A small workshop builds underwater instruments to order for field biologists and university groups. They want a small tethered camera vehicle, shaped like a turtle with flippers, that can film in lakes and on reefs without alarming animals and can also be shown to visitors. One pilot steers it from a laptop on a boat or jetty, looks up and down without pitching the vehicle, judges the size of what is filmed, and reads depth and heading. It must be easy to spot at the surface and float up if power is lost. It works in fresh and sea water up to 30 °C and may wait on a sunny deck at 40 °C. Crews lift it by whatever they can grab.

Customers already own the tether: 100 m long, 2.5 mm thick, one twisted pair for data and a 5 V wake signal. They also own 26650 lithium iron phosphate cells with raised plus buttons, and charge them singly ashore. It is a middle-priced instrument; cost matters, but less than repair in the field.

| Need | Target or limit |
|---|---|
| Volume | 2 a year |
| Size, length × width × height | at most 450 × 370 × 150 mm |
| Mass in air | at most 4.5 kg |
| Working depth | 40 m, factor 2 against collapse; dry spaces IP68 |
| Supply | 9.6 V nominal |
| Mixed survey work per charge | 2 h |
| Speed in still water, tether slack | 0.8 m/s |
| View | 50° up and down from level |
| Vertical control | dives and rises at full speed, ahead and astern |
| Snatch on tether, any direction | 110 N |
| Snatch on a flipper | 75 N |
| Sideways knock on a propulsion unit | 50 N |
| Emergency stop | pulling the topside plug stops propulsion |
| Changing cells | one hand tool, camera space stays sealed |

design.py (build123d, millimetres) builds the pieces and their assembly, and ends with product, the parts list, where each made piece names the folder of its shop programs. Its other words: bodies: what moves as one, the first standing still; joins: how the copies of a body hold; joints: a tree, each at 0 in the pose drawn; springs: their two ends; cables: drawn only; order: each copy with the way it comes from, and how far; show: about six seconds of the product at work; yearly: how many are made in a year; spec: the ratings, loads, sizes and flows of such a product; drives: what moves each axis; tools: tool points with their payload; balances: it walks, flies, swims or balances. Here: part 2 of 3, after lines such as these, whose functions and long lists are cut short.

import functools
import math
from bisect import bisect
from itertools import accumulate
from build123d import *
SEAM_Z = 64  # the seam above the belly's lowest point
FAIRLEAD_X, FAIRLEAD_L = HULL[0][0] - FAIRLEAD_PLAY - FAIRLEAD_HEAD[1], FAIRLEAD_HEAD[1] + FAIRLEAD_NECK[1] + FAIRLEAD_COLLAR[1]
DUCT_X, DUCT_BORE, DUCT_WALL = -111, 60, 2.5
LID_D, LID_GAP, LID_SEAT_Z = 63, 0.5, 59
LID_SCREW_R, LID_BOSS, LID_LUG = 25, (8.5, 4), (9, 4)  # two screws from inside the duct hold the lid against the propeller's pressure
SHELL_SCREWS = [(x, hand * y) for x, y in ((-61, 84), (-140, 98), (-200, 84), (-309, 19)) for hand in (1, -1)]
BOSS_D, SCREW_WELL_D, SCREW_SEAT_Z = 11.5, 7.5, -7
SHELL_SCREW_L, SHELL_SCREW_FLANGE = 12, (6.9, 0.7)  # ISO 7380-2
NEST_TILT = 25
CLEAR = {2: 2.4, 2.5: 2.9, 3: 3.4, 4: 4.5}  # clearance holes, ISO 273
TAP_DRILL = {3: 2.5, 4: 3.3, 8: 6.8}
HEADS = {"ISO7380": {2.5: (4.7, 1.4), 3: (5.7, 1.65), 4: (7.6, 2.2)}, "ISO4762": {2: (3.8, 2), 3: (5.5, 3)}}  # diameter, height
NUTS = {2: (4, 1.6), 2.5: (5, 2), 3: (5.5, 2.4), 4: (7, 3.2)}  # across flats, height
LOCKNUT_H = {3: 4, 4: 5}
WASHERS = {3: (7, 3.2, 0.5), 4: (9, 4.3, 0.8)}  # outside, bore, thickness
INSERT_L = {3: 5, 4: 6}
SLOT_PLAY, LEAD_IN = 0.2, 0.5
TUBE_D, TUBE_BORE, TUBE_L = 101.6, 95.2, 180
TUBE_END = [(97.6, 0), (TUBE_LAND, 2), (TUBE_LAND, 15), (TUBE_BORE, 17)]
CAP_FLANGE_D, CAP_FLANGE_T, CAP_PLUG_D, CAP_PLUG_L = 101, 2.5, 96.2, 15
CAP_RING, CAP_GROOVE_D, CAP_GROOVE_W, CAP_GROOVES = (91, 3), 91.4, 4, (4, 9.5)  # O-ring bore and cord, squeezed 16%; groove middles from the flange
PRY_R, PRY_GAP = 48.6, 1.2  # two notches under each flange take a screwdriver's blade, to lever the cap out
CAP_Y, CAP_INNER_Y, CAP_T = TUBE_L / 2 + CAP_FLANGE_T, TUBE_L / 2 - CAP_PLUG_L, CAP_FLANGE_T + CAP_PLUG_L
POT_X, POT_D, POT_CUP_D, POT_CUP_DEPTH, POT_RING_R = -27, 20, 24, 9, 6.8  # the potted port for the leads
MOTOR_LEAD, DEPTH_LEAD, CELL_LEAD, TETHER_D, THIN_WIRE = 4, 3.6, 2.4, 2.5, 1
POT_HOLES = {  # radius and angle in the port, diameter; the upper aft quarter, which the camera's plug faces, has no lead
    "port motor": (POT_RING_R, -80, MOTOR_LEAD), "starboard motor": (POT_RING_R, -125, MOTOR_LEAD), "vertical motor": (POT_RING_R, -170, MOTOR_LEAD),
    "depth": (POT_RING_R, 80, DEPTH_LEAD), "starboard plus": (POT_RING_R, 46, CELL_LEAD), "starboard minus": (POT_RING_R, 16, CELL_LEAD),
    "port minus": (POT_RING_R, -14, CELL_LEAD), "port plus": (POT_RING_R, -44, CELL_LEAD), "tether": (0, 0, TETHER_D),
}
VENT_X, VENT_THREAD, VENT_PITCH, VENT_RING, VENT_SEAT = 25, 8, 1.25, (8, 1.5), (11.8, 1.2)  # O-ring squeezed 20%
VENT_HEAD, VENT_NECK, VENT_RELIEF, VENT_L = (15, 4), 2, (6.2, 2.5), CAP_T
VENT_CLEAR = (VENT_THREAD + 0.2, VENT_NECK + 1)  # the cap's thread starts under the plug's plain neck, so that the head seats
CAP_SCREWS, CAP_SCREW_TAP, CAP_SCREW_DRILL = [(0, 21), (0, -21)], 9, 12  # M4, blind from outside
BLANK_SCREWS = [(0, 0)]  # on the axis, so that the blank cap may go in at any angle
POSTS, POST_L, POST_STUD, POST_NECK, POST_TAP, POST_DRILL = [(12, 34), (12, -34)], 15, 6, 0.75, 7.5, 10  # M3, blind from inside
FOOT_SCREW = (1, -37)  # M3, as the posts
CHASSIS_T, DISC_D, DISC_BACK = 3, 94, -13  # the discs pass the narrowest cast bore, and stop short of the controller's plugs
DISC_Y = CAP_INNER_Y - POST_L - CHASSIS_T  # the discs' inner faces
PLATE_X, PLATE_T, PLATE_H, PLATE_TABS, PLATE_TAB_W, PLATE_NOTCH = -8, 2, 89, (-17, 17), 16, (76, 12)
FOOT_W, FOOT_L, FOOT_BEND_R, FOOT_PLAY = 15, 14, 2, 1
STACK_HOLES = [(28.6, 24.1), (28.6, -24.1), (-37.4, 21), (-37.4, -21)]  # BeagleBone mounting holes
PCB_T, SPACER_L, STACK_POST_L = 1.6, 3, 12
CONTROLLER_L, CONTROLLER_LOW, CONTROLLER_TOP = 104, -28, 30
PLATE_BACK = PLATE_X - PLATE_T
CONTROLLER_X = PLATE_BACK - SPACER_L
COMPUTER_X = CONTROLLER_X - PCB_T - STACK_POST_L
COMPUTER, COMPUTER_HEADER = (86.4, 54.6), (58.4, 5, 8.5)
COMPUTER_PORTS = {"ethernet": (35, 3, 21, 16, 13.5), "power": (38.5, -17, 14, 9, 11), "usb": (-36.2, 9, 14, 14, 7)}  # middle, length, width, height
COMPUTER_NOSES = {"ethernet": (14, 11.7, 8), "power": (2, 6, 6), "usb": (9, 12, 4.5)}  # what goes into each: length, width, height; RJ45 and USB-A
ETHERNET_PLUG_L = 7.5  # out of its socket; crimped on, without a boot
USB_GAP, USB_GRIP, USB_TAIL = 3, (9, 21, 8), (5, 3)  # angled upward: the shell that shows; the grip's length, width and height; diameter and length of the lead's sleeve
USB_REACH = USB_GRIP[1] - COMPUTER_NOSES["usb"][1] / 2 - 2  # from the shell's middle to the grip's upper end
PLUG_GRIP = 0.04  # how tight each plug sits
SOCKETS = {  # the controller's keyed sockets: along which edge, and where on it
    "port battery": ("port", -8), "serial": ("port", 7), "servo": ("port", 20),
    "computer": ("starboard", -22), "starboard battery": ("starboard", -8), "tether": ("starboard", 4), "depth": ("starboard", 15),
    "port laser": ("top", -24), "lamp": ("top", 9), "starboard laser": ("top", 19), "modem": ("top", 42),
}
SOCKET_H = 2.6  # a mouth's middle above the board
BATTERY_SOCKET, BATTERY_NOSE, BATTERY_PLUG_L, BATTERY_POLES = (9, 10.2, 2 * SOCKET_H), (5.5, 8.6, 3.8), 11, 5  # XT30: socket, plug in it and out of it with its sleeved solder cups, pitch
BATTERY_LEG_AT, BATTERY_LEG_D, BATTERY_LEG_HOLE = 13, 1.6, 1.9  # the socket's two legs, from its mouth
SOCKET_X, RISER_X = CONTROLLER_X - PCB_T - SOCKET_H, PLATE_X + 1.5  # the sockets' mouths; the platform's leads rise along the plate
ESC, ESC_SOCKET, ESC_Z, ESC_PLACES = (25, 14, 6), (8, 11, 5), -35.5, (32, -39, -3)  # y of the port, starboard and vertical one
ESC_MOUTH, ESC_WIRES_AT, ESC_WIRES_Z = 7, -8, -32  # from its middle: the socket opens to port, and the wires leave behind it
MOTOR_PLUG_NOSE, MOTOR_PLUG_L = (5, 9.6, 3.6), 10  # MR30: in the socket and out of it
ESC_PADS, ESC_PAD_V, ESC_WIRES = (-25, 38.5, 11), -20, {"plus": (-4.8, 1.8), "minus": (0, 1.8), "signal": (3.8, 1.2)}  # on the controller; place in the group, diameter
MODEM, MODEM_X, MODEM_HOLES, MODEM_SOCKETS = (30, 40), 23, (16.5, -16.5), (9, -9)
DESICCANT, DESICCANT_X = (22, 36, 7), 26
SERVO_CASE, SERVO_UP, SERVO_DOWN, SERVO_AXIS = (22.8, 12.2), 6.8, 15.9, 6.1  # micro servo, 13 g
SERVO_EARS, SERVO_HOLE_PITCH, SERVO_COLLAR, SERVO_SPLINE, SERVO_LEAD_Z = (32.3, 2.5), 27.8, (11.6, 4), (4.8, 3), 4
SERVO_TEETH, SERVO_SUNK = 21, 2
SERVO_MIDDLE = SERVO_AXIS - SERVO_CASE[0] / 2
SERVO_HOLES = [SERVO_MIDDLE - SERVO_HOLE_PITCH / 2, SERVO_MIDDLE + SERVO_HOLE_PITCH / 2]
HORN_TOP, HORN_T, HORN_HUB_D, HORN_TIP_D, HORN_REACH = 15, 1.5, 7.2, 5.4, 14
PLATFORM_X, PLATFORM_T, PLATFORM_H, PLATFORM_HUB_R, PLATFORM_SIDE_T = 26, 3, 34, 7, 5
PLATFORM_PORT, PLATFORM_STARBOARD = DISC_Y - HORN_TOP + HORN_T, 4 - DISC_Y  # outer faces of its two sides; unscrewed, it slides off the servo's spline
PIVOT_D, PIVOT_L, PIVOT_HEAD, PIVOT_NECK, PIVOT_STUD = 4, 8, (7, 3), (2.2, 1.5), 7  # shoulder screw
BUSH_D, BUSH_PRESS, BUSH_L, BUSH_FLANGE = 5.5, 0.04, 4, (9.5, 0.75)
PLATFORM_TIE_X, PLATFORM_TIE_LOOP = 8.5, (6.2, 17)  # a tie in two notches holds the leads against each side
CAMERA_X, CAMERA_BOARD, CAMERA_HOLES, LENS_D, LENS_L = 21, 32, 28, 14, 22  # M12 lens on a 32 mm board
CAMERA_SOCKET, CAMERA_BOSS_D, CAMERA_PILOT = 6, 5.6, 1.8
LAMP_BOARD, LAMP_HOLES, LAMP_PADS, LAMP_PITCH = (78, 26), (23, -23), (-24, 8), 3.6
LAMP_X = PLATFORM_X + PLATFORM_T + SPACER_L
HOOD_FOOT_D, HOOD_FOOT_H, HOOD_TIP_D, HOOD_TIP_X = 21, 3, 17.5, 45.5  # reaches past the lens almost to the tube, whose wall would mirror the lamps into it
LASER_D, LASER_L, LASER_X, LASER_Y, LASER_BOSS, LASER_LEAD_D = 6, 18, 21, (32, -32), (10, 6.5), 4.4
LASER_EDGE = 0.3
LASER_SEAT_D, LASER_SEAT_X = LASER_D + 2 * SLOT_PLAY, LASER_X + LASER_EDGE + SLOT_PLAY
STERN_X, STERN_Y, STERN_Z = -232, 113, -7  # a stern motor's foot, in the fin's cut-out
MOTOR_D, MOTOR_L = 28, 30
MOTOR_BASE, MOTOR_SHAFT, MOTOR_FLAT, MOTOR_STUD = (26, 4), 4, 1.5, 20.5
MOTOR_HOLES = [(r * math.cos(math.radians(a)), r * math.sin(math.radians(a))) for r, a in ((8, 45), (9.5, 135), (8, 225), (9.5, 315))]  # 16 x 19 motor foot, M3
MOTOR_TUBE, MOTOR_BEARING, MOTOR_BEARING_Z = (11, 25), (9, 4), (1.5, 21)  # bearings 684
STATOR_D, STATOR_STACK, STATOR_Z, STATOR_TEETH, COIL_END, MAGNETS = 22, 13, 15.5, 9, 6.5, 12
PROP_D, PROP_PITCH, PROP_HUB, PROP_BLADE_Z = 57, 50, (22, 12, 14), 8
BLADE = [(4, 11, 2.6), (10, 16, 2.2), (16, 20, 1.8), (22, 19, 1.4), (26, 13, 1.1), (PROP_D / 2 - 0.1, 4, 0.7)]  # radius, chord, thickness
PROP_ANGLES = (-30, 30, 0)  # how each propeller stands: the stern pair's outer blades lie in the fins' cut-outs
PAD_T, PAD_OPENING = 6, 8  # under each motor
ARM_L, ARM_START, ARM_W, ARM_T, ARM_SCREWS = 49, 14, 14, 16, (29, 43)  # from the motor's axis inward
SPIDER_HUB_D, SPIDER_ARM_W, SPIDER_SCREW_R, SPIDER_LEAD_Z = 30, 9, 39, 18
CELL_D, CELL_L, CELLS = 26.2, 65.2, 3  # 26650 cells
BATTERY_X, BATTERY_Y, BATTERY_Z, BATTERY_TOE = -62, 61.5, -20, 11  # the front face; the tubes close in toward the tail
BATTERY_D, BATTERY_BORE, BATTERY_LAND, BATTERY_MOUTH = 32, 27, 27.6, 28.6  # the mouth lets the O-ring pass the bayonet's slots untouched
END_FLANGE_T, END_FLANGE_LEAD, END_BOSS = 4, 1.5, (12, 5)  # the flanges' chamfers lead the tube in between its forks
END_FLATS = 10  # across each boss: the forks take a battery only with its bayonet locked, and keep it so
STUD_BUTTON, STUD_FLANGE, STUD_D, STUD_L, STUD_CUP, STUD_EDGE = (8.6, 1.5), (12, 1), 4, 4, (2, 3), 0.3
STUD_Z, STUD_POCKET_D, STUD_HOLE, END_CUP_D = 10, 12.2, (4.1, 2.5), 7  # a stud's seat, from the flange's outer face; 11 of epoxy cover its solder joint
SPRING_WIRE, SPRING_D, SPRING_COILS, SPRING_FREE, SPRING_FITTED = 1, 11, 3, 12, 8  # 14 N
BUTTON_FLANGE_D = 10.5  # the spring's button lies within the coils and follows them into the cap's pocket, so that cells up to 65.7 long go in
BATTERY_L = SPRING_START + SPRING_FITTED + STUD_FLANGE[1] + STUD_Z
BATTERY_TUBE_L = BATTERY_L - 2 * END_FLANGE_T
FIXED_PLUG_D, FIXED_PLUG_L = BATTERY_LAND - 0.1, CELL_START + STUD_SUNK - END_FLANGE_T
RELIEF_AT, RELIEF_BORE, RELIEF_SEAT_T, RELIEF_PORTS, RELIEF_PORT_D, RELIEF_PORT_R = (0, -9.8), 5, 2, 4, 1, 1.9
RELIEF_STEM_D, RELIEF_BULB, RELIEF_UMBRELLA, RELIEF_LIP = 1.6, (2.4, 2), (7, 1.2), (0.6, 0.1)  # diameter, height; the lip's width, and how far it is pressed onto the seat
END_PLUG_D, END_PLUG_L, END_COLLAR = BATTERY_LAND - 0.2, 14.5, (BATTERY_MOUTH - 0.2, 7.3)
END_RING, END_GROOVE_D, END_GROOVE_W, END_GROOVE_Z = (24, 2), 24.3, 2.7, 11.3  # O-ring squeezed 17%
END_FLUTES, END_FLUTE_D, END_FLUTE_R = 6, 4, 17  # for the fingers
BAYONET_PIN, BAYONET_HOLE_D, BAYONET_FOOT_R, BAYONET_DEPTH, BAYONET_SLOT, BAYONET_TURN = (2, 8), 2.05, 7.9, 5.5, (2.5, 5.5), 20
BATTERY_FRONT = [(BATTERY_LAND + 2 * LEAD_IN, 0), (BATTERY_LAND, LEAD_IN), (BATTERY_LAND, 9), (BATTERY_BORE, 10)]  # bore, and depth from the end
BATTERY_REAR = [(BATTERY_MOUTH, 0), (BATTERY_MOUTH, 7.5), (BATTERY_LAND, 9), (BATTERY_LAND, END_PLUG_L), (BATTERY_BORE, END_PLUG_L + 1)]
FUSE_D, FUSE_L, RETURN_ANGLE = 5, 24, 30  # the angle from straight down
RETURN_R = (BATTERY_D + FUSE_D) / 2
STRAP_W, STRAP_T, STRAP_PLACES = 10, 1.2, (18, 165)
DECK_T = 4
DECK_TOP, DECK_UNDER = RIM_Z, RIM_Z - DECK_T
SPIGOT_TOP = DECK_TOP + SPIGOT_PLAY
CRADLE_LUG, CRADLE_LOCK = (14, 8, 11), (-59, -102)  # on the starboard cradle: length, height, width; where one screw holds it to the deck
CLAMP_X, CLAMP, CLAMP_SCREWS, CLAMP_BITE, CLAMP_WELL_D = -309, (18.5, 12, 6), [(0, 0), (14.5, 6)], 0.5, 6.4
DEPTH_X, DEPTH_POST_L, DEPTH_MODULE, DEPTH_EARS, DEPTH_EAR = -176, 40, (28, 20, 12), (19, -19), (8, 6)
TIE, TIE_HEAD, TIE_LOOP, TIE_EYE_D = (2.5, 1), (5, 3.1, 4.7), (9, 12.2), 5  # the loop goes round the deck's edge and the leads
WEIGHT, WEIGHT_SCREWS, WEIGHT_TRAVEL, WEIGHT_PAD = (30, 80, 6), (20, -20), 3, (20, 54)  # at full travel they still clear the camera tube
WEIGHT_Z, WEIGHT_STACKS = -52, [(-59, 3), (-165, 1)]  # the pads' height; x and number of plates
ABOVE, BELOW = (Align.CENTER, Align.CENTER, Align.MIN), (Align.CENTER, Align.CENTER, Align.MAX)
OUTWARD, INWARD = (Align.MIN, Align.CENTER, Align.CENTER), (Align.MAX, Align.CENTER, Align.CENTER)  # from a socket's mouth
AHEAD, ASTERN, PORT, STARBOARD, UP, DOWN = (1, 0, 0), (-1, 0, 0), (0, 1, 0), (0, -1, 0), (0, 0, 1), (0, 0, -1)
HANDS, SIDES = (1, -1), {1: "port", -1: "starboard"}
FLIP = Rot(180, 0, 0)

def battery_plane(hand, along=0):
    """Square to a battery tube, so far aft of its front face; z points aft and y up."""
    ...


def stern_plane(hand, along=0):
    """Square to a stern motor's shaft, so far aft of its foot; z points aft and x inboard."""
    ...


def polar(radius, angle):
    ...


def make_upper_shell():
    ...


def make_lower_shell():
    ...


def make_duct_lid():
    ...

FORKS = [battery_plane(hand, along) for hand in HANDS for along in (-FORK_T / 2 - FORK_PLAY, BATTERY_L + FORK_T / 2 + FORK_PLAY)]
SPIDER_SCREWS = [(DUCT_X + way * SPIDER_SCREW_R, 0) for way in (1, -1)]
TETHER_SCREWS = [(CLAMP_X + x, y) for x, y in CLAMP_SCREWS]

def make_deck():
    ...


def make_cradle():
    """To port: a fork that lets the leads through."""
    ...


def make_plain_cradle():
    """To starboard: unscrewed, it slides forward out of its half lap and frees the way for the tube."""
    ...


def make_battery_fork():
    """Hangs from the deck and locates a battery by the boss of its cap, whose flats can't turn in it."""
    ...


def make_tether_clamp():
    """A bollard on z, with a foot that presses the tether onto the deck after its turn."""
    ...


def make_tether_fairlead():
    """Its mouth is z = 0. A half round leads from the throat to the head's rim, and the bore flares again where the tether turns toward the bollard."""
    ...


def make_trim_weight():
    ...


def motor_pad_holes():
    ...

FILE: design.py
def make_stern_bracket(hand):
    """Its arm lies under the deck and holds the motor at its tilt. The two sides aren't quite mirror images, as their motors are alike."""
    deck = Plane(stern_plane(hand).location.inverse() * Pos(STERN_X + ARM_W / 2, hand * STERN_Y, DECK_UNDER))
    with BuildPart() as bracket:
        with BuildSketch(Plane.XZ):
            Polygon((0, 0), (0, -PAD_T), (ARM_START, -PAD_T), (ARM_START, -ARM_W / 2), (ARM_START + ARM_W / 2, -ARM_W), (ARM_L, -ARM_W), (ARM_L, 0), align=None)
        extrude(amount=MOTOR_D / 2, both=True)
        split(bisect_by=deck, keep=Keep.BOTTOM)
        split(bisect_by=deck.offset(-ARM_T))
        Cylinder(MOTOR_D / 2, PAD_T, align=BELOW)
        extrude(motor_pad_holes(), amount=-PAD_T, mode=Mode.SUBTRACT)
        with Locations(*[Pos(r, 0, 0) * deck.location for r in ARM_SCREWS]):
            CounterSinkHole(2, 2 + LEAD_IN, INSERT_L[3] + 1.5, 90)  # for M3 inserts
    return bracket.part


def make_duct_spider():
    with BuildPart() as spider:
        with BuildSketch() as plan:
            Circle(SPIDER_HUB_D / 2)
            SlotCenterToCenter(2 * SPIDER_SCREW_R, SPIDER_ARM_W, rotation=90)
            fillet(plan.vertices().filter_by(lambda v: abs(v.Y) < SPIDER_HUB_D / 2), 4)
            add(motor_pad_holes(), mode=Mode.SUBTRACT)
            with GridLocations(0, 2 * SPIDER_SCREW_R, 1, 2):
                Circle(CLEAR[3] / 2, mode=Mode.SUBTRACT)
        extrude(amount=-PAD_T)
    return spider.part


def make_motor_base():
    with BuildPart() as base:
        with BuildSketch():
            Circle(MOTOR_BASE[0] / 2)
            with PolarLocations(MOTOR_BASE[0] / 2, 4):
                Circle(4.7, mode=Mode.SUBTRACT)  # water and the lead pass between its four arms
            with Locations(*MOTOR_HOLES):
                Circle(1.5, mode=Mode.SUBTRACT)
        extrude(amount=MOTOR_BASE[1])
        Cylinder(MOTOR_TUBE[0] / 2, MOTOR_TUBE[1], align=ABOVE)
        Cylinder(MOTOR_BEARING[0] / 2 - 1, MOTOR_TUBE[1], align=ABOVE, mode=Mode.SUBTRACT)
        Cylinder(MOTOR_BEARING[0] / 2, MOTOR_BEARING_Z[0] + MOTOR_BEARING[1], align=ABOVE, mode=Mode.SUBTRACT)
        with Locations((0, 0, MOTOR_BEARING_Z[1])):
            Cylinder(MOTOR_BEARING[0] / 2, MOTOR_BEARING[1], align=ABOVE, mode=Mode.SUBTRACT)
    return base.part


def make_motor_stator():
    with BuildPart() as stator:
        with Locations((0, 0, STATOR_Z)):
            Cylinder(STATOR_D / 2, STATOR_STACK)  # the teeth's tips
            Cylinder(STATOR_D / 2 - 1, 2 * (STATOR_Z - COIL_END))  # the coils stand out at both ends
            Cylinder(MOTOR_TUBE[0] / 2, MOTOR_L, mode=Mode.SUBTRACT)
            with PolarLocations(STATOR_D / 2, STATOR_TEETH, 180 / STATOR_TEETH):
                Box(8, 1, MOTOR_L, mode=Mode.SUBTRACT)
    return stator.part


def make_motor_rotor():
    ring, plate = MOTOR_D / 2 - 1.3, MOTOR_TUBE[1] + 1.5
    with BuildPart() as rotor:
        with Locations((0, 0, MOTOR_BASE[1] + 1)):
            Cylinder(MOTOR_D / 2, plate + 1 - MOTOR_BASE[1], align=ABOVE)
            chamfer(rotor.edges().sort_by(Axis.Z)[-1], 1)
            Cylinder(ring, plate - 1 - MOTOR_BASE[1], align=ABOVE, mode=Mode.SUBTRACT)
        with Locations((0, 0, STATOR_Z)):
            with PolarLocations(ring - 0.6, MAGNETS):
                Box(1.5, 4.6, STATOR_STACK)
        with Locations((0, 0, plate)):
            with PolarLocations(9, 6):
                Cylinder(2, 2, align=ABOVE, mode=Mode.SUBTRACT)  # flushing holes
            Cylinder(6, MOTOR_L - plate, align=ABOVE)  # the propeller's seat
            Cylinder(2.8, 1.45, align=BELOW)  # shoulder on the upper bearing
        with Locations((0, 0, 0.3)):
            Cylinder(MOTOR_SHAFT / 2, MOTOR_L + MOTOR_STUD - 0.3, align=ABOVE)
        with Locations((0, 0, MOTOR_BEARING_Z[0] - 0.05)):
            Cylinder(2.8, 0.6, align=BELOW)  # circlip under the lower bearing
        with Locations((MOTOR_FLAT, 0, MOTOR_L)):
            Box(MOTOR_SHAFT, MOTOR_SHAFT, MOTOR_STUD, align=(Align.MIN, Align.CENTER, Align.MIN), mode=Mode.SUBTRACT)  # the flat that drives the propeller
    return rotor.part


def make_propeller(hand):
    with BuildPart() as propeller:
        for radius, chord, thickness in BLADE:
            pitch_angle = hand * math.atan2(PROP_PITCH, 2 * math.pi * radius)
            with BuildSketch(Plane((radius, 0, PROP_BLADE_Z), (0, math.cos(pitch_angle), math.sin(pitch_angle)), AHEAD)):
                with BuildLine():
                    for way in (1, -1):
                        ThreePointArc((way * chord / 2, 0), (0, way * thickness / 2), (-way * chord / 2, 0))
                make_face()
        add(loft().rotate(Axis.Z, 180))
        Cone(PROP_HUB[0] / 2, PROP_HUB[1] / 2, PROP_HUB[2], align=ABOVE)
        with BuildSketch():
            Circle(MOTOR_SHAFT / 2 + 0.03)
            with Locations((MOTOR_FLAT + 0.03, 0)):
                Rectangle(MOTOR_SHAFT, MOTOR_SHAFT, align=(Align.MIN, Align.CENTER), mode=Mode.SUBTRACT)
        extrude(amount=PROP_HUB[2], mode=Mode.SUBTRACT)
    return propeller.part


# ---------------------------------------------------------------- camera tube and battery tubes
def pressure_tube(outside, length, start, end):
    """A tube from z = 0, with its ends bored to those profiles."""
    with BuildPart() as tube:
        with BuildSketch(Plane.XZ):
            Polygon((outside / 2, 0), (outside / 2, length), *[(d / 2, length - z) for d, z in end], *[(d / 2, z) for d, z in start[::-1]], align=None)
        revolve(axis=Axis.Z)
    return tube.part


def make_camera_tube():
    return pressure_tube(TUBE_D, TUBE_L, TUBE_END, TUBE_END)


def make_battery_tube():
    width, across = BAYONET_SLOT
    with BuildPart() as tube:
        add(pressure_tube(BATTERY_D, BATTERY_TUBE_L, BATTERY_FRONT, BATTERY_REAR))
        for way in (AHEAD, ASTERN):  # the bayonet's slots
            with BuildSketch(Plane((0, 0, BATTERY_TUBE_L), UP, way)):
                SlotCenterToCenter(2 * BAYONET_DEPTH, width)
                with Locations((-BAYONET_DEPTH, across / 2)):
                    SlotCenterToCenter(across, width, rotation=90)
            extrude(amount=BATTERY_D, mode=Mode.SUBTRACT)
    return tube.part


def tube_cap(screws):
    """What both caps of the camera tube have; the outer face is z = 0."""
    with BuildPart() as cap:
        Cylinder(CAP_FLANGE_D / 2, CAP_FLANGE_T, align=BELOW)
        Cylinder(CAP_PLUG_D / 2, CAP_T, align=BELOW)
        chamfer([cap.edges().filter_by(GeomType.CIRCLE).sort_by(Axis.Z)[k] for k in (0, -1)], LEAD_IN)
        with BuildSketch(Plane.XZ):
            with Locations(*[(CAP_GROOVE_D / 2, -CAP_FLANGE_T - z) for z in CAP_GROOVES]):
                Rectangle(CAP_GROOVE_W, CAP_GROOVE_W, align=(Align.MIN, Align.CENTER))
        revolve(axis=Axis.Z, mode=Mode.SUBTRACT)
        with BuildSketch(Plane.XY.offset(-CAP_FLANGE_T)):
            with PolarLocations(PRY_R, 2, 90):
                Rectangle(CAP_T, CAP_FLANGE_D, align=(Align.MIN, Align.CENTER))
        extrude(amount=PRY_GAP, mode=Mode.SUBTRACT)
        with Locations(*screws):
            Hole(2, CAP_SCREW_TAP)
            Hole(TAP_DRILL[4] / 2, CAP_SCREW_DRILL)
    return cap.part


def make_blank_cap():
    return tube_cap(BLANK_SCREWS)


CHASSIS_SCREWS = [(x, -z) for x, z in (*POSTS, FOOT_SCREW)]  # on the port cap, whose y points down


def make_main_cap():
    with BuildPart() as cap:
        add(tube_cap(CAP_SCREWS))
        with Locations((POT_X, 0)):
            CounterBoreHole(POT_D / 2, POT_CUP_D / 2, POT_CUP_DEPTH)
        with Locations((VENT_X, 0)):
            CounterBoreHole(VENT_THREAD / 2, VENT_SEAT[0] / 2, VENT_SEAT[1])
            Hole(VENT_CLEAR[0] / 2, VENT_CLEAR[1])
        with Locations(*[Location((x, y, -CAP_T), (180, 0, 0)) for x, y in CHASSIS_SCREWS]):
            Hole(1.5, POST_TAP)
            Hole(TAP_DRILL[3] / 2, POST_DRILL)
    return cap.part


def make_vent_plug():
    """The underside of its knurled head is z = 0."""
    with BuildPart() as plug:
        Cylinder(VENT_HEAD[0] / 2, VENT_HEAD[1], align=ABOVE)
        Cylinder(VENT_THREAD / 2, VENT_L, align=BELOW)
        chamfer(plug.edges().sort_by(Axis.Z)[0], 1)
        with BuildSketch(Plane.XZ):
            with Locations((VENT_RELIEF[0] / 2, -VENT_NECK)):
                Rectangle(VENT_THREAD, VENT_RELIEF[1], align=(Align.MIN, Align.MAX))
        revolve(axis=Axis.Z, mode=Mode.SUBTRACT)
    return plug.part


def make_potting():
    """Epoxy poured round the leads in the port cap."""
    with BuildPart() as potting:
        Cylinder(POT_CUP_D / 2, POT_CUP_DEPTH, align=BELOW)
        Cylinder(POT_D / 2, CAP_T, align=BELOW)
        for radius, angle, d in POT_HOLES.values():
            with Locations(polar(radius, -angle)):
                Hole(d / 2)
    return potting.part


def battery_plug(d, length, flats_angle=0):
    """What both caps of a battery tube have; the flange's outer face is z = 0, and the plug points to +z."""
    with BuildPart() as cap:
        Cylinder(BATTERY_D / 2, END_FLANGE_T, align=ABOVE)
        chamfer(cap.edges().sort_by(Axis.Z)[0], END_FLANGE_LEAD)
        Cylinder(END_BOSS[0] / 2, END_BOSS[1], align=BELOW)
        Cylinder(d / 2, END_FLANGE_T + length, align=ABOVE)
        chamfer([cap.edges().filter_by(GeomType.CIRCLE).sort_by(Axis.Z)[k] for k in (0, -1)], LEAD_IN)
        with PolarLocations(END_FLATS / 2, 2, flats_angle):
            Box(END_BOSS[0], END_BOSS[0], END_BOSS[1], align=(Align.MIN, Align.CENTER, Align.MAX), mode=Mode.SUBTRACT)
        with Locations((0, 0, STUD_Z)):
            Cylinder(STUD_POCKET_D / 2, length, align=ABOVE, mode=Mode.SUBTRACT)
            Cylinder(STUD_HOLE[0] / 2, STUD_HOLE[1], align=BELOW, mode=Mode.SUBTRACT)
        with Locations((0, 0, STUD_Z - STUD_HOLE[1])):
            Cylinder(END_CUP_D / 2, BATTERY_D, align=BELOW, mode=Mode.SUBTRACT)  # cup for the epoxy over the solder joint
    return cap.part


def make_fixed_battery_cap():
    with BuildPart() as cap:
        add(battery_plug(FIXED_PLUG_D, FIXED_PLUG_L))
        with Locations((*RELIEF_AT, RELIEF_SEAT_T)):
            Cylinder(RELIEF_BORE / 2, BATTERY_D, align=ABOVE, mode=Mode.SUBTRACT)
            Hole(RELIEF_STEM_D / 2, RELIEF_SEAT_T)
            with PolarLocations(RELIEF_PORT_R, RELIEF_PORTS):
                Hole(RELIEF_PORT_D / 2, RELIEF_SEAT_T)
    return cap.part


BAYONET_PINS = [Plane((way * BAYONET_FOOT_R, 0, END_FLANGE_T + BAYONET_DEPTH), UP, (way, 0, 0)).location for way in (1, -1)]


def make_battery_cap():
    with BuildPart() as cap:
        add(battery_plug(END_PLUG_D, END_PLUG_L, -BAYONET_TURN))
        with BuildSketch(Plane.XY.offset(END_FLANGE_T)):
            Circle(END_COLLAR[0] / 2)
            Circle(STUD_POCKET_D / 2, mode=Mode.SUBTRACT)
        extrude(amount=END_COLLAR[1])
        with BuildSketch(Plane.XZ):
            with Locations((END_GROOVE_D / 2, END_FLANGE_T + END_GROOVE_Z)):
                Rectangle(END_GROOVE_W, END_GROOVE_W, align=(Align.MIN, Align.CENTER))
        revolve(axis=Axis.Z, mode=Mode.SUBTRACT)
        with PolarLocations(END_FLUTE_R, END_FLUTES, 180 / END_FLUTES):
            Cylinder(END_FLUTE_D / 2, END_FLANGE_T, align=ABOVE, mode=Mode.SUBTRACT)
        with Locations(*BAYONET_PINS):
            Cylinder(BAYONET_HOLE_D / 2, BAYONET_PIN[1], align=ABOVE, mode=Mode.SUBTRACT)
    return cap.part


def make_contact_button(flange_d=BUTTON_FLANGE_D):
    """The flange's underside is z = 0, and lies on the last cell; the button centres the spring and takes the braid."""
    with BuildPart() as button:
        Cylinder(flange_d / 2, STUD_FLANGE[1], align=ABOVE)
        Cylinder(STUD_BUTTON[0] / 2, STUD_FLANGE[1] + STUD_BUTTON[1], align=ABOVE)
        chamfer(button.edges().filter_by(GeomType.CIRCLE).sort_by(Axis.Z)[-1], STUD_EDGE)
    return button.part


def make_contact_stud():
    """The same with a stem, and a flange that fills the cap's pocket; the button touches the first cell or centres the spring."""
    with BuildPart() as stud:
        add(make_contact_button(STUD_FLANGE[0]))
        Cylinder(STUD_D / 2, STUD_L, align=BELOW)
        chamfer(stud.edges().filter_by(GeomType.CIRCLE).sort_by(Axis.Z)[0], STUD_EDGE)
        with Locations((0, 0, -STUD_L)):
            Cylinder(STUD_CUP[0] / 2, STUD_CUP[1], align=ABOVE, mode=Mode.SUBTRACT)  # solder cup
    return stud.part


def make_terminal_potting():
    with BuildPart() as potting:
        with Locations((0, 0, STUD_Z - STUD_HOLE[1])):
            Cylinder(END_CUP_D / 2, STUD_Z - STUD_HOLE[1] + END_BOSS[1], align=BELOW)
            Cylinder(STUD_D / 2, STUD_L - STUD_HOLE[1], align=BELOW, mode=Mode.SUBTRACT)
        Hole(CELL_LEAD / 2)
    return potting.part


def make_relief_valve():
    """Its seat is z = 0; the bulb of its stem snaps in behind the seat."""
    (rim, high), (lip, pressed), stem = (RELIEF_UMBRELLA[0] / 2, RELIEF_UMBRELLA[1]), RELIEF_LIP, RELIEF_STEM_D / 2
    with BuildPart() as valve:
        with BuildSketch(Plane.XZ):
            with BuildLine():
                dome = TangentArc((0, -high), (rim, -pressed), tangent=(1, 0))
                Polyline(dome @ 1, (rim, pressed), (rim - lip, pressed), (stem, -high / 3), (stem, RELIEF_SEAT_T), (RELIEF_BULB[0] / 2, RELIEF_SEAT_T),
                         (stem / 2, RELIEF_SEAT_T + RELIEF_BULB[1]), (0, RELIEF_SEAT_T + RELIEF_BULB[1]), dome @ 0)
            make_face()
        revolve(axis=Axis.Z)
    return valve.part


def make_battery_fuse():
    with BuildPart() as fuse:
        Cylinder(FUSE_D / 2, FUSE_L)
        chamfer(fuse.edges().filter_by(GeomType.CIRCLE), 1)
    return fuse.part


def make_contact_spring():
    return sleeve(SPRING_D, SPRING_D - 2 * SPRING_WIRE, SPRING_FITTED)


def make_cell():
    """The plus button is z = 0."""
    with BuildPart() as cell:
        with Locations((0, 0, 0.8)):
            Cylinder(CELL_D / 2, CELL_L - 0.8, align=ABOVE)
        fillet(cell.edges().filter_by(GeomType.CIRCLE), 0.6)
        Cylinder(5, 0.8, align=ABOVE)
    return cell.part


def make_battery_strap():
    """Round a battery tube and its minus lead, and through the deck."""
    lean = math.degrees(math.acos((BATTERY_D - FUSE_D) / 2 / RETURN_R))  # where the strap leaves the tube
    fuse = Vector(polar(RETURN_R, RETURN_ANGLE - 90))
    with BuildPart() as strap:
        with BuildSketch():
            for grow, mode in ((STRAP_T, Mode.ADD), (0, Mode.SUBTRACT)):
                Circle(BATTERY_D / 2 + grow, mode=mode)
                Rectangle(BATTERY_D + 2 * grow, DECK_TOP - BATTERY_Z + grow, align=(Align.CENTER, Align.MIN), mode=mode)
                feet, tips = ([Vector(polar(d / 2 + grow, RETURN_ANGLE - 90 + way * lean)) for way in (-1, 1)] for d in (BATTERY_D, FUSE_D))
                Polygon((0, 0), feet[0], fuse + tips[0], fuse + tips[1], feet[1], align=None, mode=mode)
                with Locations(fuse):
                    Circle(FUSE_D / 2 + grow, mode=mode)
        extrude(amount=STRAP_W / 2, both=True)
    return strap.part


def make_cable_tie(loop, corner):
    """Drawn tight round a loop of that size, with its tail cut off."""
    with BuildPart() as tie:
        with BuildSketch():
            RectangleRounded(loop[0] + 2 * TIE[1], loop[1] + 2 * TIE[1], corner + TIE[1])
            RectangleRounded(*loop, corner, mode=Mode.SUBTRACT)
        extrude(amount=TIE[0] / 2, both=True)
        with Locations((0, -loop[1] / 2 - TIE[1] / 2, 0)):
            Box(*TIE_HEAD, align=(Align.CENTER, Align.MAX, Align.CENTER))
    return tie.part


# ---------------------------------------------------------------- electronics chassis and camera tilt
def chassis_disc():
    """Fits the tube's bore, is open aft for the leads, and takes the board plate's tabs."""
    with BuildSketch() as disc:
        Circle(DISC_D / 2)
        with Locations((DISC_BACK, 0)):
            Rectangle(DISC_D, DISC_D, align=(Align.MAX, Align.CENTER), mode=Mode.SUBTRACT)
        fillet(disc.vertices().group_by(Axis.X)[0], 2)
        with Locations(*[(PLATE_X - PLATE_T / 2, z) for z in PLATE_TABS]):
            Rectangle(PLATE_T + SLOT_PLAY, PLATE_TAB_W + SLOT_PLAY, mode=Mode.SUBTRACT)
    return disc.sketch


def make_servo_disc():
    with BuildPart() as disc:
        with BuildSketch():
            add(chassis_disc())
            with Locations(*POSTS):
                Circle(CLEAR[3] / 2, mode=Mode.SUBTRACT)
            with Locations((PLATE_X + FOOT_L + FOOT_PLAY, FOOT_SCREW[1] + FOOT_W / 2 + FOOT_PLAY)):
                RectangleRounded(DISC_D, DISC_D, 2, align=(Align.MAX, Align.MAX), mode=Mode.SUBTRACT)  # the plate's foot passes here
            with Locations((0, SERVO_MIDDLE)):
                Rectangle(SERVO_CASE[1] + 0.5, SERVO_CASE[0] + 0.5, mode=Mode.SUBTRACT)  # micro servo window
                SlotCenterToCenter(SERVO_HOLE_PITCH, CLEAR[2], rotation=90, mode=Mode.SUBTRACT)  # its screws, and the way for its lead
        extrude(amount=-CHASSIS_T)
    return disc.part


def make_pivot_disc():
    with BuildPart() as disc:
        with BuildSketch():
            add(chassis_disc())
            Circle(BUSH_D / 2, mode=Mode.SUBTRACT)
            with Locations(*POSTS, FOOT_SCREW):
                Circle(3, mode=Mode.SUBTRACT)  # a driver reaches the chassis's screws through these
            with Locations(*[(MODEM_X, z) for z in MODEM_HOLES]):
                Circle(CLEAR[2.5] / 2, mode=Mode.SUBTRACT)
        extrude(amount=CHASSIS_T)
    return disc.part


FOOT_BEND_U = PLATE_T + FOOT_BEND_R - CAP_INNER_Y  # where the foot's bend begins, along the plate


def board_plate_face(foot_end):
    """The plate's outline, with the tongue for its foot running out to foot_end on the port side."""
    with BuildSketch() as face:
        Rectangle(2 * DISC_Y, PLATE_H)
        with Locations(*[(0, z) for z in PLATE_TABS]):
            Rectangle(2 * (DISC_Y + CHASSIS_T - SLOT_PLAY), PLATE_TAB_W)
        with Locations((0, FOOT_SCREW[1])):
            Rectangle(-foot_end, FOOT_W, align=(Align.MAX, Align.CENTER))
        with Locations((0, PLATE_H / 2)):
            RectangleRounded(PLATE_NOTCH[0], 2 * PLATE_NOTCH[1], 4, mode=Mode.SUBTRACT)  # the platform's leads pass here
        with Locations(*STACK_HOLES):
            Circle(CLEAR[3] / 2, mode=Mode.SUBTRACT)
    return face.sketch


def make_board_plate():
    """Its front face is z = 0, and x points to starboard."""
    with BuildPart() as plate:
        extrude(board_plate_face(FOOT_BEND_U), amount=PLATE_T, dir=UP)
        with BuildSketch(Plane.XZ.offset(-FOOT_SCREW[1])):
            with Locations((FOOT_BEND_U, -FOOT_BEND_R)):
                Circle(FOOT_BEND_R + PLATE_T)
                Circle(FOOT_BEND_R, mode=Mode.SUBTRACT)
                Rectangle(FOOT_L, FOOT_L, align=(Align.MAX, Align.MIN), mode=Mode.INTERSECT)
            with Locations((-CAP_INNER_Y, -FOOT_BEND_R)):
                Rectangle(PLATE_T, FOOT_L - FOOT_BEND_R, align=(Align.MIN, Align.MAX))
        extrude(amount=FOOT_W / 2, both=True)
        with Locations((-CAP_INNER_Y, FOOT_SCREW[1], PLATE_X - FOOT_SCREW[0])):
            Cylinder(CLEAR[3] / 2, 2 * PLATE_T, rotation=(0, 90, 0), mode=Mode.SUBTRACT)
    return plate.part


def horn_outline(grow=0):
    with BuildSketch() as horn:
        with BuildLine():
            hub, tip = HORN_HUB_D / 2 + grow, HORN_TIP_D / 2 + grow
            ThreePointArc((0, hub), (-hub, 0), (0, -hub))
            Line((0, -hub), (HORN_REACH, -tip))
            ThreePointArc((HORN_REACH, -tip), (HORN_REACH + tip, 0), (HORN_REACH, tip))
            Line((HORN_REACH, tip), (0, hub))
        make_face()
    return horn.sketch


CAMERA_SCREWS = [(y * CAMERA_HOLES / 2, z * CAMERA_HOLES / 2) for y in (1, -1) for z in (1, -1)]


def make_camera_platform():
    """In hull coordinates: it tilts about y."""
    web = Plane.YZ.offset(PLATFORM_X)
    with BuildPart() as platform:
        with BuildSketch(web):
            with Locations((PLATFORM_STARBOARD, 0)):
                Rectangle(PLATFORM_PORT - PLATFORM_STARBOARD, PLATFORM_H, align=(Align.MIN, Align.CENTER))
        extrude(amount=PLATFORM_T)
        for y in (PLATFORM_PORT, PLATFORM_STARBOARD + PLATFORM_SIDE_T):
            with BuildSketch(Plane.XZ.offset(-y)):
                Circle(PLATFORM_HUB_R)
                Polygon((0, -PLATFORM_HUB_R), (PLATFORM_X, -PLATFORM_H / 2), (PLATFORM_X, PLATFORM_H / 2), (0, PLATFORM_HUB_R), align=None)
                with Locations((PLATFORM_TIE_X, 0)):
                    with GridLocations(0, PLATFORM_TIE_LOOP[1] + PLATFORM_H, 1, 2):
                        Rectangle(TIE[0] + 0.5, PLATFORM_H, mode=Mode.SUBTRACT)
            extrude(amount=PLATFORM_SIDE_T)
        with BuildSketch(web):
            with Locations(*CAMERA_SCREWS):
                Circle(CAMERA_BOSS_D / 2)
        extrude(amount=CAMERA_X + PCB_T - PLATFORM_X)
        with BuildSketch(web):
            with Locations(*[(y, 0) for y in LASER_Y]):
                Circle(LASER_BOSS[0] / 2)
        extrude(amount=-LASER_BOSS[1])
        with BuildSketch(web):
            Circle(LENS_D / 2 + 0.5)
            with Locations(*CAMERA_SCREWS):
                Circle(CAMERA_PILOT / 2)
            with Locations(*[(y, 0) for y in LAMP_HOLES]):
                Circle(CLEAR[2.5] / 2)
            with Locations(LAMP_PADS):
                SlotOverall(8, 4)
        extrude(amount=2 * PLATFORM_T, both=True, mode=Mode.SUBTRACT)
        with Locations(*[Plane((PLATFORM_X + PLATFORM_T, y, 0), PORT, AHEAD).location for y in LASER_Y]):
            Hole(LASER_SEAT_D / 2, PLATFORM_X + PLATFORM_T - LASER_SEAT_X)
        with Locations(*[Plane((LASER_SEAT_X, y, 0), PORT, AHEAD).location for y in LASER_Y]):
            CounterSinkHole(LASER_LEAD_D / 2, LASER_SEAT_D / 2, LASER_BOSS[1], 90)
        chamfer(platform.edges().group_by(Axis.X)[-1].filter_by(GeomType.CIRCLE).filter_by(lambda edge: edge.radius > LASER_D / 2), LEAD_IN)
        drive, pivot = Plane.XZ.offset(-PLATFORM_PORT), Plane.XZ.offset(-PLATFORM_STARBOARD)
        extrude(drive * horn_outline(SLOT_PLAY), amount=HORN_T, dir=STARBOARD, mode=Mode.SUBTRACT)  # the horn's arm lies in this pocket
        with Locations(drive.location):
            Cylinder(2, PLATFORM_SIDE_T, align=ABOVE, mode=Mode.SUBTRACT)  # over the horn's own screw
        with Locations(pivot.location):
            CounterSinkHole(2, 2 + LEAD_IN, PLATFORM_SIDE_T, 90)  # for the pivot's M3 insert
        with Locations(drive.location * Pos(HORN_REACH, 0)):
            Cylinder(CLEAR[2] / 2, PLATFORM_SIDE_T, align=ABOVE, mode=Mode.SUBTRACT)
        with Locations(pivot.location * Pos(HORN_REACH, 0)):
            Cylinder(2.5, PLATFORM_SIDE_T, align=BELOW, mode=Mode.SUBTRACT)  # way for the driver
    return platform.part


def make_controller_board():
    with BuildPart() as board:
        with BuildSketch():
            with Locations((0, (CONTROLLER_TOP + CONTROLLER_LOW) / 2)):
                Rectangle(CONTROLLER_L, CONTROLLER_TOP - CONTROLLER_LOW)
            with Locations(*STACK_HOLES):
                Circle(1.6, mode=Mode.SUBTRACT)
            with Locations(*[(u + ESC_WIRES[pole][0], ESC_PAD_V) for u in ESC_PADS for pole in ("plus", "minus")]):
                Circle(0.8, mode=Mode.SUBTRACT)  # for the speed controllers' wires
            with Locations((0, SOCKETS["port battery"][1])):
                with GridLocations(CONTROLLER_L - 2 * BATTERY_LEG_AT, BATTERY_POLES, 2, 2):
                    Circle(BATTERY_LEG_HOLE / 2, mode=Mode.SUBTRACT)  # for the battery sockets
        extrude(amount=PCB_T)
    return board.part

LAMP_CUT_OUTS = [(0, LENS_D + 2), *[(y, LASER_D + 1) for y in LASER_Y], *[(y, 2.7) for y in LAMP_HOLES]]  # place, diameter


def make_lamp_board():
    with BuildPart() as board:
        with BuildSketch():
            Rectangle(*LAMP_BOARD)
            for y, d in LAMP_CUT_OUTS:
                with Locations((y, 0)):
                    Circle(d / 2, mode=Mode.SUBTRACT)
        extrude(amount=PCB_T)
    return board.part


def make_lens_hood():
    """Stands on the lamp board, round the lens."""
    with BuildPart() as hood:
        Cylinder(HOOD_FOOT_D / 2, HOOD_FOOT_H, align=ABOVE)
        with Locations((0, 0, HOOD_FOOT_H)):
            Cone(HOOD_FOOT_D / 2, HOOD_TIP_D / 2, HOOD_TIP_X - LAMP_X - PCB_T - HOOD_FOOT_H, align=ABOVE)
        with Locations(FLIP):
            CounterSinkHole(LENS_D / 2 + SLOT_PLAY, LENS_D / 2 + SLOT_PLAY + LEAD_IN, LENS_L, 90)
    return hood.part


# ---------------------------------------------------------------- bought units
def make_servo_case():
    """The ears' underside is z = 0 and the output stands on z."""
    with BuildPart() as case:
        with Locations((SERVO_MIDDLE, 0, -SERVO_DOWN)):
            Box(*SERVO_CASE, SERVO_UP + SERVO_DOWN, align=ABOVE)
        fillet(case.edges().filter_by(Axis.Z), 0.6)
        with BuildSketch():
            with Locations((SERVO_MIDDLE, 0)):
                RectangleRounded(SERVO_EARS[0], SERVO_CASE[1], 1)
            with Locations(*[(x, 0) for x in SERVO_HOLES]):
                Circle(1, mode=Mode.SUBTRACT)
        extrude(amount=SERVO_EARS[1])
        with BuildSketch(Plane.XY.offset(SERVO_UP)):
            Circle(SERVO_COLLAR[0] / 2)
            with Locations((-SERVO_COLLAR[0] / 2 - 0.8, 0)):
                Circle(2.8)  # cover of the last gear
        extrude(amount=SERVO_COLLAR[1])
        with Locations((0, 0, SERVO_UP + SERVO_COLLAR[1])):
            Hole(SERVO_SPLINE[0] / 2 + 0.2, SERVO_SUNK)
    return case.part


def make_servo_output():
    spline, high = SERVO_SPLINE
    with BuildPart() as output:
        with Locations((0, 0, SERVO_UP + SERVO_COLLAR[1] + high)):
            Cylinder(spline / 2, high + SERVO_SUNK, align=BELOW)
            with PolarLocations(spline / 2, SERVO_TEETH):
                Box(0.1 * spline, 1.3 * spline / SERVO_TEETH, high - 0.4, align=BELOW, mode=Mode.SUBTRACT)
            Hole(1, high + 1)  # for the horn's screw
    return output.part


def make_servo_horn():
    low = SERVO_UP + SERVO_COLLAR[1] + LEAD_IN
    with BuildPart() as horn:
        with Locations((0, 0, low)):
            Cylinder(HORN_HUB_D / 2, HORN_TOP - low, align=ABOVE)
        extrude(Pos(0, 0, HORN_TOP) * horn_outline(), amount=HORN_T, dir=DOWN)
        with Locations((0, 0, low)):
            Cylinder(SERVO_SPLINE[0] / 2, SERVO_SPLINE[1] - LEAD_IN, align=ABOVE, mode=Mode.SUBTRACT)
        with Locations((0, 0, HORN_TOP)):
            Cylinder(1.8, 1, align=ABOVE)  # the head of its screw
            with Locations((HORN_REACH, 0)):
                Hole(1.1)
    return horn.part


def make_camera():
    with BuildPart() as camera:
        with BuildSketch():
            RectangleRounded(CAMERA_BOARD, CAMERA_BOARD, 2)
            with Locations(*CAMERA_SCREWS):
                Circle(1.2, mode=Mode.SUBTRACT)
        extrude(amount=PCB_T)
        Box(LENS_D + 2, LENS_D + 2, PCB_T + 3, align=ABOVE)  # lens holder
        Cylinder(LENS_D / 2, LENS_L, align=ABOVE)
        with Locations((0, 0, LENS_L)):
            Cone(LENS_D / 4, LENS_D / 2 - 1, 1.5, align=BELOW, mode=Mode.SUBTRACT)
        with Locations((CAMERA_SOCKET, 0)):
            Box(4.5, 8, 3, align=BELOW)  # USB socket
    return camera.part


def make_laser():
    with BuildPart() as laser:
        Cylinder(LASER_D / 2, LASER_L, align=ABOVE)
        chamfer(laser.edges().filter_by(GeomType.CIRCLE), LASER_EDGE)
        with Locations((0, 0, LASER_L)):
            Hole(1.2, 1.5)
    return laser.part


def mouth(nose):
    """The room for a plug's nose."""
    return nose[0], nose[1] - PLUG_GRIP, nose[2] - PLUG_GRIP


def make_computer():
    with BuildPart() as computer:
        with BuildSketch():
            RectangleRounded(*COMPUTER, 6)
            with Locations(*STACK_HOLES):
                Circle(1.6, mode=Mode.SUBTRACT)
        extrude(amount=PCB_T)
        with Locations((-4.3, 0, PCB_T)):
            with GridLocations(0, COMPUTER[1] - COMPUTER_HEADER[1] - 0.4, 1, 2):
                Box(*COMPUTER_HEADER, align=ABOVE)
            Box(15, 15, 1.4, align=ABOVE)  # processor
        for name, (u, v, length, width, height) in COMPUTER_PORTS.items():
            with Locations((u, v, PCB_T)):
                Box(length, width, height, align=ABOVE)
                with Locations((math.copysign((length - COMPUTER_NOSES[name][0]) / 2, u), 0, height / 2)):
                    Box(*mouth(COMPUTER_NOSES[name]), mode=Mode.SUBTRACT)
    return computer.part


def make_modem():
    with BuildPart() as modem:
        with BuildSketch():
            RectangleRounded(*MODEM, 2)
            with Locations(*[(0, v) for v in MODEM_HOLES]):
                Circle(1.35, mode=Mode.SUBTRACT)
        extrude(amount=PCB_T)
        with Locations((0, 0, PCB_T)):
            Box(10, 10, 1.2, align=ABOVE)  # powerline chip
            with Locations((10, 0)):
                Box(7, 12, 6, align=ABOVE)  # line transformer
            with Locations(*[(3 - MODEM[0] / 2, v) for v in MODEM_SOCKETS]):
                Box(6, 10, 2 * SOCKET_H, align=ABOVE)
    return modem.part


def make_speed_controller():
    """In its heat-shrink sleeve, heat spreader down, with an MR30 socket for the motor that opens toward +x."""
    with BuildPart() as esc:
        Box(*ESC, align=ABOVE)
        fillet(esc.edges().filter_by(Axis.X), 1.5)
        with Locations((ESC_MOUTH, 0, ESC[2] + ESC_SOCKET[2] / 2)):
            Box(*ESC_SOCKET, align=INWARD)
            Box(*mouth(MOTOR_PLUG_NOSE), align=INWARD, mode=Mode.SUBTRACT)
    return esc.part


def make_battery_socket():
    """Its mouth is x = 0, and its legs go down through the board."""
    with BuildPart() as socket:
        Box(*BATTERY_SOCKET, align=INWARD)
        Box(*mouth(BATTERY_NOSE), align=INWARD, mode=Mode.SUBTRACT)
        with Locations(*[(-BATTERY_LEG_AT, way * BATTERY_POLES / 2, 1) for way in (1, -1)]):
            Box(BATTERY_LEG_AT - BATTERY_SOCKET[0], BATTERY_LEG_D - 0.4, 2, align=(Align.MIN, Align.CENTER, Align.MAX))
            Cylinder(BATTERY_LEG_D / 2, SOCKET_H + PCB_T + 2, align=BELOW)
    return socket.part


def straight_plug(nose, grip):
    """The socket's mouth is x = 0."""
    with BuildPart() as plug:
        Box(*grip, align=OUTWARD)
        fillet(plug.edges().filter_by(Axis.X), 1.5)
        Box(*nose, align=INWARD)
    return plug.part


def make_motor_plug():
    return straight_plug(MOTOR_PLUG_NOSE, (MOTOR_PLUG_L, *ESC_SOCKET[1:]))


def make_battery_plug():
    return straight_plug(BATTERY_NOSE, (BATTERY_PLUG_L, *BATTERY_SOCKET[1:]))


def make_ethernet_plug():
    return straight_plug(COMPUTER_NOSES["ethernet"], (ETHERNET_PLUG_L, *COMPUTER_NOSES["ethernet"][1:]))


def make_camera_plug():
    """The socket's mouth is x = 0, and the lead leaves toward -y."""
    length, width, height = COMPUTER_NOSES["usb"]
    with BuildPart() as plug:
        with Locations((USB_GAP, USB_GRIP[1] / 2 - USB_REACH)):
            Box(*USB_GRIP, align=OUTWARD)
        fillet(plug.edges().filter_by(Axis.X), 2)
        with Locations((USB_GAP, 0)):
            Box(length + USB_GAP, width, height, align=INWARD)
        with Locations(Location((USB_GAP + USB_GRIP[0] / 2, -USB_REACH, 0), (90, 0, 0))):
            Cylinder(USB_TAIL[0] / 2, USB_TAIL[1], align=ABOVE)
    return plug.part


def make_depth_module():
    with BuildPart() as module:
        with BuildSketch():
            SlotCenterToCenter(DEPTH_EARS[0] - DEPTH_EARS[1], DEPTH_EAR[0])
            with Locations(*[(x, 0) for x in DEPTH_EARS]):
                Circle(CLEAR[3] / 2, mode=Mode.SUBTRACT)
        extrude(amount=DEPTH_EAR[1])
        with BuildSketch():
            RectangleRounded(*DEPTH_MODULE[:2], 3)
        extrude(amount=DEPTH_MODULE[2])
        with Locations((0, 0, DEPTH_MODULE[2])):
            Cylinder(3, 2, align=ABOVE)  # pressure sensor
            Cylinder(2, 2, align=ABOVE, mode=Mode.SUBTRACT)
    return module.part


def make_desiccant():
    with BuildPart() as packet:
        Box(*DESICCANT, align=ABOVE)
        fillet(packet.edges(), 2.5)
    return packet.part


# ---------------------------------------------------------------- standard parts
@functools.cache
def sleeve(outside, bore, length):
    """Spacers, washers and bearings, standing on z = 0."""
    with BuildPart() as ring:
        Cylinder(outside / 2, length, align=ABOVE)
        Hole(bore / 2)
    return ring.part


@functools.cache
def screw(standard, d, length):
    head, high = HEADS[standard][d]
    with BuildPart() as part:
        Cylinder(head / 2, high, align=ABOVE)
        fillet(part.edges().sort_by(Axis.Z)[-1], 0.8 * high if standard == "ISO7380" else 0.2)
        Cylinder(d / 2, length, align=BELOW)
        with BuildSketch(Plane.XY.offset(high)):
            RegularPolygon(d / 3, 6, major_radius=False)
        extrude(amount=-0.6 * high, mode=Mode.SUBTRACT)
    return part.part


@functools.cache
def nut(d, locking=False):
    flats, high = NUTS[d]
    with BuildPart() as part:
        with BuildSketch():
            RegularPolygon(flats / 2, 6, major_radius=False)
        extrude(amount=high)
        if locking:
            Cylinder(flats / 2 - 0.2, LOCKNUT_H[d], align=ABOVE)
        Hole(d / 2)
    return part.part


@functools.cache
def insert(d):
    with BuildPart() as part:
        Cylinder(d / 2 + 0.5, INSERT_L[d], align=BELOW)
        Hole(d / 2)
    return part.part


@functools.cache
def o_ring(bore, cord):
    with BuildPart() as ring:
        Torus((bore + cord) / 2, cord / 2)
    return ring.part


@functools.cache
def standoff(length, stud=0):
    """M3, tapped right through, or 6 deep from the far end if it has a stud."""
    flats = NUTS[3][0]
    with BuildPart() as part:
        Cylinder(0.59 * flats, length, align=ABOVE)
        chamfer(part.edges().filter_by(GeomType.CIRCLE), 0.08 * flats)
        with BuildSketch():
            RegularPolygon(flats / 2, 6, major_radius=False, rotation=30)
        extrude(amount=length, mode=Mode.INTERSECT)
        with Locations((0, 0, length)):
            Hole(1.5, POST_STUD if stud else length)
        if stud:
            Cylinder(1.175, POST_NECK, align=BELOW)
            with Locations((0, 0, -POST_NECK)):
                Cylinder(1.5, stud - POST_NECK, align=BELOW)
            chamfer(part.edges().group_by(Axis.Z)[0], 0.3)
    return part.part


def make_shell_screw():
    with BuildPart() as part:
        add(screw("ISO7380", 3, SHELL_SCREW_L))
        Cylinder(SHELL_SCREW_FLANGE[0] / 2, SHELL_SCREW_FLANGE[1], align=ABOVE)
    return part.part


def make_bayonet_pin():
    with BuildPart() as pin:
        Cylinder(BAYONET_PIN[0] / 2, BAYONET_PIN[1], align=ABOVE)
        chamfer(pin.edges().filter_by(GeomType.CIRCLE), 0.2)
    return pin.part


def make_camera_screw():
    with BuildPart() as part:
        Cylinder(2.1, 1.8, align=ABOVE)
        fillet(part.edges().sort_by(Axis.Z)[-1], 0.7)
        Cylinder(1.1, 6.5, align=BELOW)
    return part.part


def make_pivot_screw():
    """The end of its shoulder is z = 0."""
    with BuildPart() as part:
        with Locations((0, 0, PIVOT_L)):
            Cylinder(PIVOT_HEAD[0] / 2, PIVOT_HEAD[1], align=ABOVE)
            chamfer(part.edges().group_by(Axis.Z)[-1], 0.28)
            Cylinder(0.47 * PIVOT_D, 1, align=BELOW)  # grinding relief
        with BuildSketch(Plane.XY.offset(PIVOT_L + PIVOT_HEAD[1])):
            RegularPolygon(1, 6, major_radius=False)
        extrude(amount=-1.5, mode=Mode.SUBTRACT)
        Cylinder(PIVOT_D / 2, PIVOT_L - 1, align=ABOVE)
        chamfer(part.edges().group_by(Axis.Z)[0], 0.12)
        Cylinder(PIVOT_NECK[0] / 2, PIVOT_NECK[1], align=BELOW)
        with Locations((0, 0, -PIVOT_NECK[1])):
            Cylinder(1.5, PIVOT_STUD - PIVOT_NECK[1], align=BELOW)
        chamfer(part.edges().group_by(Axis.Z)[0], 0.3)
    return part.part


def make_pivot_bush():
    with BuildPart() as bush:
        Cylinder(BUSH_FLANGE[0] / 2, BUSH_FLANGE[1], align=ABOVE)
        Cylinder((BUSH_D + BUSH_PRESS) / 2, BUSH_L - BUSH_FLANGE[1], align=BELOW)
        Hole(PIVOT_D / 2 + 0.02)
    return bush.part


# ---------------------------------------------------------------- places
AFLOAT = Pos(0, 0, SEAM_Z)


def at(x, y, z, way=UP, across=None):
    """A place in hull coordinates whose z points that way."""
    return AFLOAT * Location(Plane((x, y, z), across or (PORT if way[0] else AHEAD), way))


def world(x, y, z):
    return [round(x, 2), round(y, 2), round(z + SEAM_Z, 2)]


def computer_port(name, out=0):
    """So far in front of one of the computer's sockets."""
    u, v, length, _, height = COMPUTER_PORTS[name]
    return COMPUTER_X - PCB_T - height / 2, -u - math.copysign(length / 2 + out, u), v


SHELL_AT = AFLOAT * Rot(0, -NEST_TILT, 0)
THRUSTERS = [AFLOAT * stern_plane(hand).location for hand in HANDS] + [at(DUCT_X, 0, DECK_TOP, DOWN, PORT)]  # port, starboard, vertical
ROTORS = [place * Rot(0, 0, angle) for place, angle in zip(THRUSTERS, PROP_ANGLES)]
CAPS = [at(0, hand * CAP_Y, 0, (0, hand, 0)) for hand in HANDS]
CRADLE_SCREWS = [cap * Pos(x, y, DECK_T) for cap, screws in zip(CAPS, (CAP_SCREWS, BLANK_SCREWS)) for x, y in screws]
BATTERIES = [AFLOAT * battery_plane(hand).location for hand in HANDS]
BATTERY_CAPS = [battery * Pos(0, 0, BATTERY_L) * Rot(0, 0, -BAYONET_TURN) * FLIP for battery in BATTERIES]
BATTERY_ENDS = [end for pair in zip(BATTERIES, BATTERY_CAPS) for end in pair]  # plus in front, minus aft
STRAPS_AT = [AFLOAT * battery_plane(hand, along).location * Rot(0, 90 - 90 * hand, 0) for hand in HANDS for along in STRAP_PLACES]
SERVO_AT, PIVOT_DISC_AT = at(0, DISC_Y, 0, STARBOARD, UP), at(0, -DISC_Y, 0, STARBOARD)
PLATE_AT, CONTROLLER_AT, COMPUTER_AT = (at(x, 0, 0, ASTERN, STARBOARD) for x in (PLATE_X, CONTROLLER_X, COMPUTER_X))
MODEM_SCREWS = [PIVOT_DISC_AT * Pos(MODEM_X, z) for z in MODEM_HOLES]
ESCS = [at(PLATE_BACK, y, ESC_Z, ASTERN) for y in ESC_PLACES]
MOTOR_PLUG_X = PLATE_BACK - ESC[2] - ESC_SOCKET[2] / 2
BATTERY_MOUTHS = [at(SOCKET_X, hand * CONTROLLER_L / 2, SOCKETS[f"{SIDES[hand]} battery"][1], ASTERN, (0, hand, 0)) for hand in HANDS]
DECK_BOLTS = [(*p, under) for places, under in ((SPIDER_SCREWS, PAD_T), (TETHER_SCREWS, CLAMP[2])) for p in places]
PLATFORM_TIES = (PLATFORM_PORT - PLATFORM_TIE_LOOP[0] / 2, PLATFORM_STARBOARD + PLATFORM_TIE_LOOP[0] / 2)
LID_SCREWS = [at(DUCT_X + way * LID_SCREW_R, 0, LID_SEAT_Z - LID_BOSS[1], DOWN) for way in (1, -1)]
WEIGHT_TOPS = [at(x, y, WEIGHT_Z + plates * WEIGHT[2]) for x, plates in WEIGHT_STACKS for y in WEIGHT_SCREWS]

if __name__ == "__main__":
    motor_base, motor_stator, motor_rotor, right_propeller = make_motor_base(), make_motor_stator(), make_motor_rotor(), make_propeller(1)
    battery_fork, trim_weight, shell_screw = make_battery_fork(), make_trim_weight(), make_shell_screw()
    speed_controller, motor_plug, laser, camera_screw = make_speed_controller(), make_motor_plug(), make_laser(), make_camera_screw()
    battery_tube, battery_cap, fixed_battery_cap, bayonet_pin = make_battery_tube(), make_battery_cap(), make_fixed_battery_cap(), make_bayonet_pin()
    contact_stud, contact_button, terminal_potting, relief_valve = make_contact_stud(), make_contact_button(), make_terminal_potting(), make_relief_valve()
    cell, battery_strap, cable_tie, platform_tie = make_cell(), make_battery_strap(), make_cable_tie(TIE_LOOP, 1.5), make_cable_tie(PLATFORM_TIE_LOOP, 0.2)
    assembly = Compound(children=[
        SHELL_AT * make_lower_shell(),  # Lower shell-1
        SHELL_AT * make_upper_shell(),  # Upper shell-1
        at(DUCT_X, 0, LID_SEAT_Z) * make_duct_lid(),  # Duct lid-1
        *[place * insert(3) for place in LID_SCREWS],  # Lid insert
        *[place * Pos(0, 0, LID_LUG[1]) * screw("ISO7380", 3, 10) for place in LID_SCREWS],  # Lid screw
        *[at(x, y, SPIGOT_TOP, DOWN) * insert(3) for x, y in SHELL_SCREWS],  # Shell insert
        *[at(x, y, SCREW_SEAT_Z, DOWN) * shell_screw for x, y in SHELL_SCREWS],  # Shell screw
        *[at(x, 0, WEIGHT_Z + k * WEIGHT[2]) * trim_weight for x, plates in WEIGHT_STACKS for k in range(plates)],  # Trim weight
        *[at(x, y, WEIGHT_Z) * insert(4) for x, _ in WEIGHT_STACKS for y in WEIGHT_SCREWS],  # Weight insert
        *[place * sleeve(*WASHERS[4]) for place in WEIGHT_TOPS],  # Weight washer
        *[place * Pos(0, 0, WASHERS[4][2]) * screw("ISO7380", 4, 25) for place in WEIGHT_TOPS[:2]],  # Fore weight screw
        *[place * Pos(0, 0, WASHERS[4][2]) * screw("ISO7380", 4, 12) for place in WEIGHT_TOPS[2:]],  # Aft weight screw
        at(0, 0, DECK_UNDER) * make_deck(),  # Deck-1
        at(0, CAP_Y + DECK_T, 0, STARBOARD) * make_cradle(),  # Cradle-1
        at(0, -CAP_Y, 0, STARBOARD) * make_plain_cradle(),  # Plain cradle-1
        at(*CRADLE_LOCK, DECK_TOP, DOWN) * insert(3),  # Cradle insert-1
        at(*CRADLE_LOCK, DECK_UNDER, DOWN) * sleeve(*WASHERS[3]),  # Cradle washer-1
        at(*CRADLE_LOCK, DECK_UNDER - WASHERS[3][2], DOWN) * screw("ISO7380", 3, 10),  # Cradle screw-1
        *[AFLOAT * plane.location * battery_fork for plane in FORKS],  # Battery fork
        at(CLAMP_X, 0, DECK_TOP) * make_tether_clamp(),  # Tether clamp-1
        at(FAIRLEAD_X, 0, 0, AHEAD) * make_tether_fairlead(),  # Tether fairlead-1
        at(DEPTH_X, 0, DECK_TOP + DEPTH_POST_L, UP, PORT) * make_depth_module(),  # Depth module-1
